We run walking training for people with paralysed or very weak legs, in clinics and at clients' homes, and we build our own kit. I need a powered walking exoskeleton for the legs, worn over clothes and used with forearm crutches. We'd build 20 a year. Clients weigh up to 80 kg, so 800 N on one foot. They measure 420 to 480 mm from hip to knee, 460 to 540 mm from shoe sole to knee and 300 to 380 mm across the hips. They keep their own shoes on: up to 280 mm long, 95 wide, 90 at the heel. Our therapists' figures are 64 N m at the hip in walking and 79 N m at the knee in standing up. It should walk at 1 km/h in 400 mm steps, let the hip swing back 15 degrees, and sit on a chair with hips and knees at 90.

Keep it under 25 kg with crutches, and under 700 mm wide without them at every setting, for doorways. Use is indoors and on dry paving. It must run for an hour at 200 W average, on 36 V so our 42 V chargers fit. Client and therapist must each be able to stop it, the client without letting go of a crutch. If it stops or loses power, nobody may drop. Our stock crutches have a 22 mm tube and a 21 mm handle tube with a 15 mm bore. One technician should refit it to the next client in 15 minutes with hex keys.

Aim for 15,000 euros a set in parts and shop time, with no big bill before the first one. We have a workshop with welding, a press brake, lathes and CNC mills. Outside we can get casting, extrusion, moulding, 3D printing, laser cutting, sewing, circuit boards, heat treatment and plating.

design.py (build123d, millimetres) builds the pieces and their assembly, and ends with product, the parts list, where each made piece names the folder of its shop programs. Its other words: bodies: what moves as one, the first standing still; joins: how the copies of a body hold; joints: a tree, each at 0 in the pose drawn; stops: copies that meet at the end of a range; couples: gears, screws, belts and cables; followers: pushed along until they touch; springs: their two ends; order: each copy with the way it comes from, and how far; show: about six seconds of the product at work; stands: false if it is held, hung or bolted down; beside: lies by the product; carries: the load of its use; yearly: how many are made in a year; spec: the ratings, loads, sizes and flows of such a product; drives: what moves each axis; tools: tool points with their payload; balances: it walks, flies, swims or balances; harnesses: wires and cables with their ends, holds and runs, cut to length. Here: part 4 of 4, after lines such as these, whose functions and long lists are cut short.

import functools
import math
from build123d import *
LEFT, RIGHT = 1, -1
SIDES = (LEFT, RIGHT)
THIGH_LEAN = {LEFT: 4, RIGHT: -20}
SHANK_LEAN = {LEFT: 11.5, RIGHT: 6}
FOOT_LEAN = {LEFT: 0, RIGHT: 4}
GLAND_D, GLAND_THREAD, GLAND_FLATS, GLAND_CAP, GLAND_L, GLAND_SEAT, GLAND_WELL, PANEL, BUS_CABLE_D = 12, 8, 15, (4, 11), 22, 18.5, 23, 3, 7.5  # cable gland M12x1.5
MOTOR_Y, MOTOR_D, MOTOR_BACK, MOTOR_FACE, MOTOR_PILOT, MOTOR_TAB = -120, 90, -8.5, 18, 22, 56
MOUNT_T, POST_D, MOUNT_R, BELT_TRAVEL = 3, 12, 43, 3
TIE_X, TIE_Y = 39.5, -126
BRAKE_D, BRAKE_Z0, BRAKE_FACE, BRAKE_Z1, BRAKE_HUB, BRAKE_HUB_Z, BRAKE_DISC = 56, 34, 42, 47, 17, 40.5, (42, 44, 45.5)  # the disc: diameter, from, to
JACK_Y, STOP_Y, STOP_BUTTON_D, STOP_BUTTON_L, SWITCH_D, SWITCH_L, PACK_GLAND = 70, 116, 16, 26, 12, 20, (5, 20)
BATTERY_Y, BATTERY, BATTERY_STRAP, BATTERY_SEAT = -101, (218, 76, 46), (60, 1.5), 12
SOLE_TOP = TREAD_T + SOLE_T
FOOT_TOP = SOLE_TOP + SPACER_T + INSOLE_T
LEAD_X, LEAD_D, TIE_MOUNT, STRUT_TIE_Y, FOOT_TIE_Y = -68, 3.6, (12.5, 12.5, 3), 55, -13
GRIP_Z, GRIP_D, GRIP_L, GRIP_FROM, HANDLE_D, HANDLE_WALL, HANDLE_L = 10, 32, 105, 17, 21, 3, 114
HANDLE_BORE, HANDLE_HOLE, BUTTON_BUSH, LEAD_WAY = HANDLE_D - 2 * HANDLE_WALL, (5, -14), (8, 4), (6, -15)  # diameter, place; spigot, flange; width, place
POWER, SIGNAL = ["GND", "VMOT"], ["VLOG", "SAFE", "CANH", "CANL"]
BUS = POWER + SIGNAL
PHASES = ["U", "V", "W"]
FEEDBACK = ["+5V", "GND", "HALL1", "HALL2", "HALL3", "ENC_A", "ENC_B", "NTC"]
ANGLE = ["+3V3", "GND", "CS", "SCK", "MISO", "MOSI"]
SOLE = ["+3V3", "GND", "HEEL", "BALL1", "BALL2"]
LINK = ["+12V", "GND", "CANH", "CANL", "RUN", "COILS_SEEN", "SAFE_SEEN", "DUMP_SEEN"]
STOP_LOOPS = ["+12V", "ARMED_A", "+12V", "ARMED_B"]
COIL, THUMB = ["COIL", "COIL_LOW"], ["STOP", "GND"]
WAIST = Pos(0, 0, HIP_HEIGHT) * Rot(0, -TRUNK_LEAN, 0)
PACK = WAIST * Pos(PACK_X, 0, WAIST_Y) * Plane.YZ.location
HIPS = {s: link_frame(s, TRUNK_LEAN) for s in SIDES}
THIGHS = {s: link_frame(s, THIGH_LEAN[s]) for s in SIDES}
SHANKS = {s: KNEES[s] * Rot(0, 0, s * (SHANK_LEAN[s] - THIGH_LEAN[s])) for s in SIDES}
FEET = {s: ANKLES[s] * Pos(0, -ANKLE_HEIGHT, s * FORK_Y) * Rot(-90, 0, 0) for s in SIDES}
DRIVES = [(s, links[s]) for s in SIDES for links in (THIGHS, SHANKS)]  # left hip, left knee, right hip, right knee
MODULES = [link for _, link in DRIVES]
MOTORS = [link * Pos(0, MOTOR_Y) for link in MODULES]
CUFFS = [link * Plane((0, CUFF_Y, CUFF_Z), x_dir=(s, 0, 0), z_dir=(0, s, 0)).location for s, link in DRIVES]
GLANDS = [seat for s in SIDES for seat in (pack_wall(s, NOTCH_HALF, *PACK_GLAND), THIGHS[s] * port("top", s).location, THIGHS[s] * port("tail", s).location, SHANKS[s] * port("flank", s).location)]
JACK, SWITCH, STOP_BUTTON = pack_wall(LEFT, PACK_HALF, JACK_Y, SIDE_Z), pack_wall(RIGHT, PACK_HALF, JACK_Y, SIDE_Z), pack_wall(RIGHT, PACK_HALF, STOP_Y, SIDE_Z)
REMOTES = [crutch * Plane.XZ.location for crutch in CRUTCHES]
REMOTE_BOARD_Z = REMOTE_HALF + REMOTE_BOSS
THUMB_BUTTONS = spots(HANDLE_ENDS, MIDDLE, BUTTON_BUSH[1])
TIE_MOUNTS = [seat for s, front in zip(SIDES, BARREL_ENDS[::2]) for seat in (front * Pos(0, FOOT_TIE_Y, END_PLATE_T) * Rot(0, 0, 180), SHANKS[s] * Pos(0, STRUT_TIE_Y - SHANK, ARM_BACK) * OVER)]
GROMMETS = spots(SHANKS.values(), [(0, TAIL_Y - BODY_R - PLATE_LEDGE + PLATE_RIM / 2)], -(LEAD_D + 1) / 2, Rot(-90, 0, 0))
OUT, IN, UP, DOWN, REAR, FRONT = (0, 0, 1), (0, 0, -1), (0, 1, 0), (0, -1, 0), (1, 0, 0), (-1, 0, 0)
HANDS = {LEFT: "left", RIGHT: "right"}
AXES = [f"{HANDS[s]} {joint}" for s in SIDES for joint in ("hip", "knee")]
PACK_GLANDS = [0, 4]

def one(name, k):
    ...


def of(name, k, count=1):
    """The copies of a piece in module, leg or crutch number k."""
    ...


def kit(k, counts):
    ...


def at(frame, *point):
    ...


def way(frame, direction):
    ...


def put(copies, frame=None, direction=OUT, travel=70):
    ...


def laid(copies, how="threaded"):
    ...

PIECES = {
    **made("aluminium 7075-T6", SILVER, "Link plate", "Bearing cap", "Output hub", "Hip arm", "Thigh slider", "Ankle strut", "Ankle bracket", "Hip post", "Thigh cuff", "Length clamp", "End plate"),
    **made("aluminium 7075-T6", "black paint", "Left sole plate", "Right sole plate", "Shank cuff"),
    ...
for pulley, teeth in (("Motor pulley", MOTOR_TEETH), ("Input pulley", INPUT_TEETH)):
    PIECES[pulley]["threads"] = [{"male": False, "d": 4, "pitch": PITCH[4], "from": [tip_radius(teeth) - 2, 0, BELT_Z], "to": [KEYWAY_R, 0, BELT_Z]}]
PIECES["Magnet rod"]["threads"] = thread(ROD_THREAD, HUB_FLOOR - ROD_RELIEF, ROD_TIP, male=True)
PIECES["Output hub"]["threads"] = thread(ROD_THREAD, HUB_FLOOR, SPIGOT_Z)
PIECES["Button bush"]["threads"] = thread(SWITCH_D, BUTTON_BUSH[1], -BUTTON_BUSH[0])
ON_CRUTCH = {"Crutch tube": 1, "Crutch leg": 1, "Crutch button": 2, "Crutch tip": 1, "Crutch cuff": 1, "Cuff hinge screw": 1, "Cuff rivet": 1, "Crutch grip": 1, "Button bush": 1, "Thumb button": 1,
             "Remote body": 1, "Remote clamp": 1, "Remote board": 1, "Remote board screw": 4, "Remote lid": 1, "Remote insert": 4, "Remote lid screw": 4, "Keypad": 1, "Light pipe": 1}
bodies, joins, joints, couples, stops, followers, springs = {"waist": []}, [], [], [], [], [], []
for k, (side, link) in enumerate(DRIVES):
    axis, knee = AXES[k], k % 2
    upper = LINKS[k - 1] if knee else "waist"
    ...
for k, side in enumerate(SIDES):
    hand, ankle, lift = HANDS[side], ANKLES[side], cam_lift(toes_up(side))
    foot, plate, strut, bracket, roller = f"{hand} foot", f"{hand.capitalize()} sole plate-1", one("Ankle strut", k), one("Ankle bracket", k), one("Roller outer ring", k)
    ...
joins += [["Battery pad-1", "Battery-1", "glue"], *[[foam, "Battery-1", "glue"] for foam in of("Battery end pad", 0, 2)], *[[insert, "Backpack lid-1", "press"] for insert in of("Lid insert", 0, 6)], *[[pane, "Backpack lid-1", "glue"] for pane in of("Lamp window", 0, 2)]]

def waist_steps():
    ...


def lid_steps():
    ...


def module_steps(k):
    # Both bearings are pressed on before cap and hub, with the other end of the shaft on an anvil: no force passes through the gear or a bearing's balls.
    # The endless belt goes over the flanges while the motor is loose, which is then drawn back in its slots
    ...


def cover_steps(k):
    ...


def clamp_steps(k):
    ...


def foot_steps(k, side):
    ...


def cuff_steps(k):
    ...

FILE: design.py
def crutch_steps(k):
    # The crutch comes whole; only its end plug and its rubber grip are pulled off, for the clamp to pass over the handle.
    remote = REMOTES[k]
    lid = [put(one("Remote lid", k)), put(of("Remote insert", k, 4), remote, IN, 15), put(one("Keypad", k), remote), put(one("Light pipe", k), remote)]
    steps = [put(kit(k, {"Crutch tube": 1, "Crutch leg": 1, "Crutch button": 2, "Crutch tip": 1, "Crutch cuff": 1, "Cuff hinge screw": 1, "Cuff rivet": 1})),
             put(one("Remote clamp", k), remote, IN, HANDLE_L + 5), *[put(one(name, k), remote, IN, HANDLE_L) for name in ("Button bush", "Thumb button", "Crutch grip")],
             *[put(copies, remote) for copies in (one("Remote body", k), one("Remote board", k), of("Remote board screw", k, 4), f"@remote lid {k + 1}")],
             put(of("Remote lid screw", k, 4), remote, IN)]
    return [{"group": f"remote lid {k + 1}", "steps": lid}, {"group": f"crutch {k + 1}", "steps": steps}, put(f"@crutch {k + 1}", remote)]


order = waist_steps()
for k, side in enumerate(SIDES):
    order += [*module_steps(2 * k), put(one("Thigh slider", k), THIGHS[side], DOWN, 200), *clamp_steps(2 * k),
              *module_steps(2 * k + 1), *foot_steps(k, side), *cover_steps(2 * k), *cover_steps(2 * k + 1)]
order += lid_steps()
order += [step for k in range(len(MODULES)) for step in cuff_steps(k)]
order += [put("Belt buckle-1", WAIST, FRONT), laid(of("Belt half", 0, 2)), *crutch_steps(0), *crutch_steps(1)]

# ---- Wiring
# BAT 36 V, 28 A: battery > battery lead (AWG12 silicone, bears 38 A) > XT60 > fuse F1 of the power board, 30 A.
# VMOT 36 V, 14 A a leg with hip and knee at their rated point: contactor K1 > F4, F5, 15 A > XT30 (15 A, 30 peak) > hip cable > XT30 > hip joint board > knee cable > knee joint board.
#   Each cable runs unbroken from board to board, gripped by a gland at each wall; its power cores are AWG16 silicone, which bears 21 A. It is threaded before its plugs
#   go on, and slides in its loose gland while a cover is closed. Each drive is set to draw 10 A at most, for 3 s: that gives the peak torque
#   up to 65 degrees a second, and 40 A in all, which the fuses and the pack bear. K1 closes only when K2 has charged the bus through 100 ohms.
#   What the battery refuses in braking, a chopper turns into heat in two resistors, from 45 V. Each has its thermal cut-off, and the main board opens K1 if the chopper stays on for 2 s.
# VLOG 36 V, 2 A: F2, ahead of F1 > main switch > the same cables > 5 V and 3.3 V on each joint board.
# +12V 0.5 A: converter U1 of the power board > main board, and > two stop channels, each through its own contact of the stop button and its own transistor, which RUN holds on.
#   COILS 12 V, 0.2 A: coils of K1 and K2. It never leaves the power board.
#   SAFE 12 V, 0.05 A: a blocking diode > the leg cables > each drive's safe torque off input and each brake's switch.
#   Either channel alone stops the motors and sets the brakes. The main board reads both back, tries them at each start, and drops RUN if one is wrong.
# Brakes 36 V, 0.25 A: VMOT > F1 of the joint board > brake lead > coil > two transistors in series, one for SAFE and one for the joint's controller, which holds at half voltage, 2 W.
#   Their springs set them on either stop button, the main switch, a reset, a blown fuse, a pulled plug or a cut-off battery. 1.2 N m at the motor hold 145 N m at the joint. There is no fan.
# Thumb buttons: one at the end of each grip > thumb lead > remote board, which sends "closed" every 50 ms. RUN drops when a button or its lead opens, or a remote is silent for 0.2 s.
#   It drops too when the angles of a motor and its joint disagree.
# CHARGE 42 V, 2 A: charge socket > diode > F3, 3 A > BAT. The socket is dead without a charger, and a charger holds SAFE off.
# Each motor: servo drive of its joint board, by the phase lead (7 A rated, 17 A peak); Hall sensors, encoder and thermistor by the feedback lead.
# Each joint's angle sensor: SPI of the joint board, by the angle lead. Each sole's three force sensors: ADC of the knee's board, by the sole lead.
# The sole lead has a spare loop under the shank cover, and is pushed along its grommet when the shank is set. J6 stays free at the hips, and the two onward plugs at the knees.
# Joint boards and servo drives hang on one CAN bus with the main board; each reports VMOT, so a welded K1 is seen. The remotes run on a coin cell and reach it by radio.
COLOURS = ["red", "black", "yellow", "green", "blue", "white", "grey", "violet"]
BUS_CORES = [("AWG16", "black", 14), ("AWG16", "red", 14), ("AWG24", "orange", 0.3), ("AWG24", "brown", 0.1), ("AWG24", "yellow", 0.05), ("AWG24", "green", 0.05)]
SOLE_CABLE_D, JACKET_END = 3.4, 3  # a jacket ends so far behind its gland
FREE = {"phases": 74, "feedback": 70, "brake": 115, "angle": (117, 154), "hip feed": (184, 121, 135), "knee feed": (58, 125, 138), "thigh through": (98, 104), "sole": (120, 125, 115, 130),
        "pack": (127, 117), "hip": 340, "knee": 430, "battery": 146, "link": 53, "switch": 54, "stop": 43, "charge": 62, "thumb": 135}  # free lengths from end or hold to the next


def on_board(copy, ref):
    return {"board": copy, "ref": ref}


def leaves(copy, how, frame, point, out, pitch, row=(1, 0, 0)):
    return {"on": copy, "by": how, "at": at(frame, *point), "out": way(frame, out), "row": way(frame, row), "pitch": pitch}


def tied(k, flank, lift):
    return {"tie": one("Motor mount", k), "at": at(MODULES[k], flank * TIE_X, TIE_Y, MOTOR_FACE + MOUNT_T + lift), "along": way(MODULES[k], DOWN)}


def on_mount(i):
    return {"tie": one("Tie mount", i), "at": at(TIE_MOUNTS[i], 0, 0, TIE_MOUNT[2] + SOLE_CABLE_D / 2), "along": way(TIE_MOUNTS[i], DOWN)}


def past(frame, *points, flank=1):
    return [at(frame, flank * x, y, z) for x, y, z in points]


def wires(nets, size, amps, colours=COLOURS):
    return {"wires": [[net, f"a.{pin}", f"b.{pin}", f"{size} {colour}", amps] for pin, (net, colour) in enumerate(zip(nets, colours), 1)]}


def cable(kind, d, nets, cores):
    return {"cables": [{"kind": kind, "d": d, "from": "a", "to": "b", "cores": [[net, str(pin), str(pin), *core] for pin, (net, core) in enumerate(zip(nets, cores), 1)]}]}


def harness(name, after, a, b, via, leads, dressed=True, cover=None, **holds):
    return {"name": name.capitalize(), "after": after, "ends": {"a": a, "b": b}, "holds": holds, "runs": [{"via": ["a", *via, "b"], "dressed": dressed, **({"cover": cover} if cover else {})}], **leads}


def cable_end(end, gland, closed, board, refs, trunk, legs, **hold):
    """One end of a leg cable. Behind the gland its cores go on to the power plug and the signal plug of a board; they part at their hold, or at once if they have none."""
    seat, copy, plugs = GLANDS[gland], one("Cable gland", gland), (f"{end}_power", f"{end}_signal")
    fork, outward = next(iter(hold), end), way(seat, OUT)
    return {"ends": {end: {"on": copy, "by": "strip", "after": closed, "at": at(seat, 0, 0, -GLAND_THREAD - JACKET_END), "along": outward},
                     **{plug: {**on_board(board, ref), "fitted_in_place": True} for plug, ref in zip(plugs, refs)}},
            "holds": {f"{end}_gland": {"by": copy, "after": closed, "at": at(seat, 0, 0, (GLAND_L - GLAND_THREAD) / 2), "along": outward}, **hold},
            "runs": [[f"{end}_gland", (GLAND_L + GLAND_THREAD) / 2 + JACKET_END, end],
                     *[{"via": via, "dressed": True} for via in [[end, *trunk, fork]] * len(hold) + [[fork, *leg, plug] for plug, leg in zip(plugs, legs)]]],
            "pins": [f"{plug}.{pin}" for plug, nets in zip(plugs, (POWER, SIGNAL)) for pin in range(1, len(nets) + 1)]}


def leg_cable(name, after, a, via, b, first_nets=BUS):
    cores = [(f"{size} silicone {colour}", amps) for size, colour, amps in BUS_CORES]
    return {"name": name.capitalize(), "after": after, "ends": a["ends"] | b["ends"], "holds": a["holds"] | b["holds"], "runs": [*a["runs"], ["a_gland", *via, "b_gland"], *b["runs"]],
            **cable("2xAWG16 + 4xAWG24 silicone robot cable, CAN pair twisted", BUS_CABLE_D, BUS, cores),
            "wires": [[net, pin, f"{end}.{k}", *core] for end, half, nets in (("a", a, first_nets), ("b", b, BUS)) for k, (net, pin, core) in enumerate(zip(nets, half["pins"], cores), 1)]}


SOLE_CABLE = cable("5x0.08 robot cable", SOLE_CABLE_D, SOLE, [(colour, 0.02) for colour in COLOURS])
harnesses = []

for k, (side, link) in enumerate(DRIVES):
    axis, board, motor, ready = AXES[k], one("Joint board", k), one("Motor stator", k), one("Joint board screw", 4 * k)
    tab = (MOTOR_Y - MOTOR_TAB, MOTOR_FACE - 2.75)
    harnesses += [
        harness(f"{axis} phase lead", ready, leaves(motor, "lead", link, (11, *tab), DOWN, 3), on_board(board, "J3"),
                [FREE["phases"], *past(link, (11, -195, 18), (12, -228, 35))], wires(PHASES, "AWG18 silicone", 7, ["red", "black", "white"])),
        harness(f"{axis} feedback lead", ready, leaves(motor, "lead", link, (-11, *tab), DOWN, 1.3), on_board(board, "J4"),
                [FREE["feedback"], *past(link, (-11, -200, 17), (-12, -230, 26))], wires(FEEDBACK, "AWG26 silicone", 0.05)),
        harness(f"{axis} brake lead", ready, leaves(one("Brake body", k), "lead", MOTORS[k], (0, -BRAKE_D / 2, BRAKE_Z0 + 3), DOWN, 2), on_board(board, "J9"),
                [FREE["brake"], *past(link, (0, -168, 32), (1, -195, 24), (2, -245, 29))], wires(COIL, "AWG24 silicone", 0.25)),
        harness(f"{axis} angle lead", ready, on_board(one("Angle board", k), "J1"), on_board(board, "J5"),
                [FREE["angle"][0], *past(link, (2, -34, 39), (24, -60, 39), (36, -95, 28), flank=-side), "tie",
                 FREE["angle"][1], *past(link, (29, -152, 29), (4, -190, 38), flank=-side), *past(link, (-9, -243, 35))], wires(ANGLE, "AWG26 silicone", 0.02), cover="braid", tie=tied(k, -side, 2.2))]

for k, side in enumerate(SIDES):
    hand, first, shank, foot = HANDS[side], PACK_GLANDS[k], SHANKS[side], FEET[side] * Pos(LEAD_X, 0, SOLE_TOP + SOLE_CABLE_D / 2) * Rot(0, 0, -90)
    thigh, (hip_board, knee_board), (rear, front) = THIGHS[side], of("Joint board", k, 2), (("J1", "J7"), ("J2", "J8"))[::side]
    in_pack = cable_end("a", first, "@lid", "Power board-1", (("J2", "J8"), ("J3", "J9"))[k], [],
                        ([FREE["pack"][0], *past(PACK, (74, 14, 26), (70, 45, 42), (55, 97, 45), flank=-side)], [FREE["pack"][1], *past(PACK, (72, 12, 25), (62, 45, 41), (52, 82, 40), flank=-side)]))
    trunk, power, signal = FREE["hip feed"]
    to_hip = cable_end("b", first + 1, f"@{hand} hip cover", hip_board, rear, [trunk, *past(thigh, (12, 27, 29), (37, 12, 27), (35, -50, 26), flank=side)],
                       ([power, *past(thigh, (30, -162, 32), (29, -222, 37), flank=side)], [signal, *past(thigh, (38, -162, 31), (40, -240, 26), flank=side)]), tie=tied(2 * k, side, 3.4))
    power, signal = FREE["thigh through"]
    from_hip = cable_end("a", first + 2, f"@{hand} hip cover", hip_board, front, [],
                         ([power, *past(thigh, (18, -289, 17), (-6, -274, 33), (-24, -250, 39), flank=side)], [signal, *past(thigh, (18, -291, 14), (-18, -290, 28), (-32, -268, 33), flank=side)]))
    trunk, power, signal = FREE["knee feed"]
    to_knee = cable_end("b", first + 3, f"@{hand} knee cover", knee_board, rear, [trunk, *past(shank, (27, -80, 23), (34, -102, 28), flank=side)],
                        ([power, *past(shank, (27, -165, 35), (29, -222, 37), flank=side)], [signal, *past(shank, (37, -162, 32), (40, -240, 26), flank=side)]), tie=tied(2 * k + 1, side, 3.4))
    harnesses += [
        leg_cable(f"{hand} hip cable", one("Inner cover", 2 * k), in_pack,
                  [FREE["hip"], *past(HIPS[side], (179, 98, -20), (140, 55, 15), flank=side), *past(thigh, (70, 80, 28), (30, 106, 30), flank=side)], to_hip, ["GND", f"VMOT_{hand[0].upper()}>VMOT", *SIGNAL]),
        leg_cable(f"{hand} knee cable", one("Inner cover", 2 * k + 1), from_hip, [FREE["knee"], *past(shank, (80, 45, 56), (98, -35, 56), (150, -100, 45), flank=side)], to_knee),
        harness(f"{hand} sole lead", one("Axle clip", k), on_board(one("Sole board", k), "J1"), on_board(one("Joint board", 2 * k + 1), "J6"),
                [FREE["sole"][0], *past(foot, (5, 5, 1), (25, 0, 0), (55, 0, 0), (70, 0, 9), flank=side), "foot", FREE["sole"][1], *past(foot, (66, 38, 62), flank=side), "strut",
                 FREE["sole"][2], *past(shank, (-23, -393, -28), (-24, -372, -11), (-6, -352, -4), flank=side), "plate",
                 FREE["sole"][3], *past(shank, (14, -314, 5), (31, -301, 14), (22, -286, 32))], SOLE_CABLE, False,
                foot=on_mount(2 * k), strut=on_mount(2 * k + 1),
                plate={"by": one("Grommet", k), "after": one("Grommet", k), "at": at(GROMMETS[k], 0, 0, 0), "along": way(shank, UP)})]

for name, a, ref, via, leads in (
        ("battery", leaves("Battery-1", "lead", PACK, (-45, BATTERY_Y + BATTERY[1] / 2, 28), UP, 5), "J1", [(-42, -40, 34), (-16, -5, 52), (-10, 38, 55)], wires(["GND", "BAT"], "AWG12 silicone", 28, ["black", "red"])),
        ("link", on_board("Main board-1", "J1"), "J7", [(-26, 28, 38), (-26, 50, 36)], wires(LINK, "AWG26 silicone", 0.2)),
        ("switch", leaves("Main switch-1", "solder", SWITCH, (0, 0, -SWITCH_L), IN, 4), "J4", [(80, 69, 19), (58, 66, 31)], wires(["KEY", "VLOG"], "AWG22 silicone", 1, ["red", "orange"])),
        ("stop", leaves("Stop button-1", "solder", STOP_BUTTON, (0, 0, -STOP_BUTTON_L), IN, 3), "J5", [(78, 117, 19), (62, 120, 30)], wires(STOP_LOOPS, "AWG24 silicone", 0.2, ["red", "white", "orange", "brown"])),
        ("charge", leaves("Charge socket-1", "solder", JACK, (0, 0, -13), IN, 3.5), "J6", [(-86, 70, 18), (-60, 68, 35)], wires(["CHARGE", "GND"], "AWG20 silicone", 2))):
    harnesses.append(harness(f"{name} lead", "Battery screw-1", a, on_board("Power board-1", ref), [FREE[name], *past(PACK, *via)], leads))

for k, (remote, button) in enumerate(zip(REMOTES, THUMB_BUTTONS)):
    via = past(remote, (0, GRIP_Z, -22), (-4, GRIP_Z, HANDLE_HOLE[1]), (-12, GRIP_Z, HANDLE_HOLE[1]), (LEAD_WAY[1], GRIP_Z, -6), (LEAD_WAY[1], GRIP_Z + 1, REMOTE_BOARD_Z))
    harnesses.append(harness(f"{HANDS[SIDES[k]]} thumb lead", one("Remote board screw", 4 * k), leaves(one("Thumb button", k), "lead", button, (0, 0, -SWITCH_L), IN, 2),
                             {**on_board(one("Remote board", k), "J1"), "fitted_in_place": True}, [FREE["thumb"], *via], wires(THUMB, "AWG28 silicone", 0.001)))

# ---- One stride, as the lean of thigh, shank and foot; the right leg is half a stride ahead
STRIDE = [(THIGH_LEAN[LEFT], SHANK_LEAN[LEFT], FOOT_LEAN[LEFT]), (-3, 19, 0), (-32, 32, 13), (THIGH_LEAN[RIGHT], SHANK_LEAN[RIGHT], FOOT_LEAN[RIGHT]), (-14, 8, 0), (-5, 14, 0)]


def gait(phase):
    move = {}
    for side, ahead in ((LEFT, 0), (RIGHT, len(STRIDE) // 2)):
        thigh, shank, foot = (now - drawn for now, drawn in zip(STRIDE[(phase + ahead) % len(STRIDE)], STRIDE[ahead]))
        move |= {f"{HANDS[side]} hip": thigh, f"{HANDS[side]} knee": shank - thigh, f"{HANDS[side]} ankle": shank - foot}
    return {"move": move, "seconds": 0.55}


WEARER_WEIGHT, WEARER_TORQUE = 800, (64, 79)  # N; N m at the hip in walking, and at the knee in standing up
WEARER_LEG = [("Thigh cuff", (0, 85, 0), 8), ("Shank cuff", (10, 58, 0), 3.7), ("Insole", (-60, 0, FOOT_TOP), 1.2)]  # what carries thigh, shank and foot, where, and their kg

product = {
    "name": "Lower limb walking exoskeleton",
    "yearly": 20,
    "pieces": PIECES,
    "bodies": bodies,
    "joins": joins,
    "joints": joints,
    "stops": stops,
    "couples": couples,
    "followers": followers,
    "springs": springs,
    "drives": [{"joint": axis, "by": [one("Motor stator", k), one("Motor rotor", k)], "rated": 47, "peak": 110, "speed": 178, "brake": True} for k, axis in enumerate(AXES)],
    "tools": [{"on": one(name, k), "at": at(frame, *point), "payload_kg": kg} for k, side in enumerate(SIDES)
              for (name, point, kg), frame in zip(WEARER_LEG, (*CUFFS[2 * k:2 * k + 2], FEET[side]))],
    "balances": True,  # it walks; the wearer does the balancing, on the crutches
    "harnesses": harnesses,
    "order": order,
    "show": [gait(phase) for phase in range(1, 2 * len(STRIDE) + 1)],
    "carries": [{"on": of("Insole", 0, 2), "newtons": WEARER_WEIGHT}],
    "stands": False,  # its soles are on the floor, but only its wearer keeps it upright
    "beside": kit(0, ON_CRUTCH) + kit(1, ON_CRUTCH),  # the crutches are in the wearer's hands
    "spec": {"grams": 24300, "volts": 36, "watts": 200, "run_hours": 1, "loads": [{"joint": axis, "newton_metres": WEARER_TORQUE[k % 2]} for k, axis in enumerate(AXES)]},
}
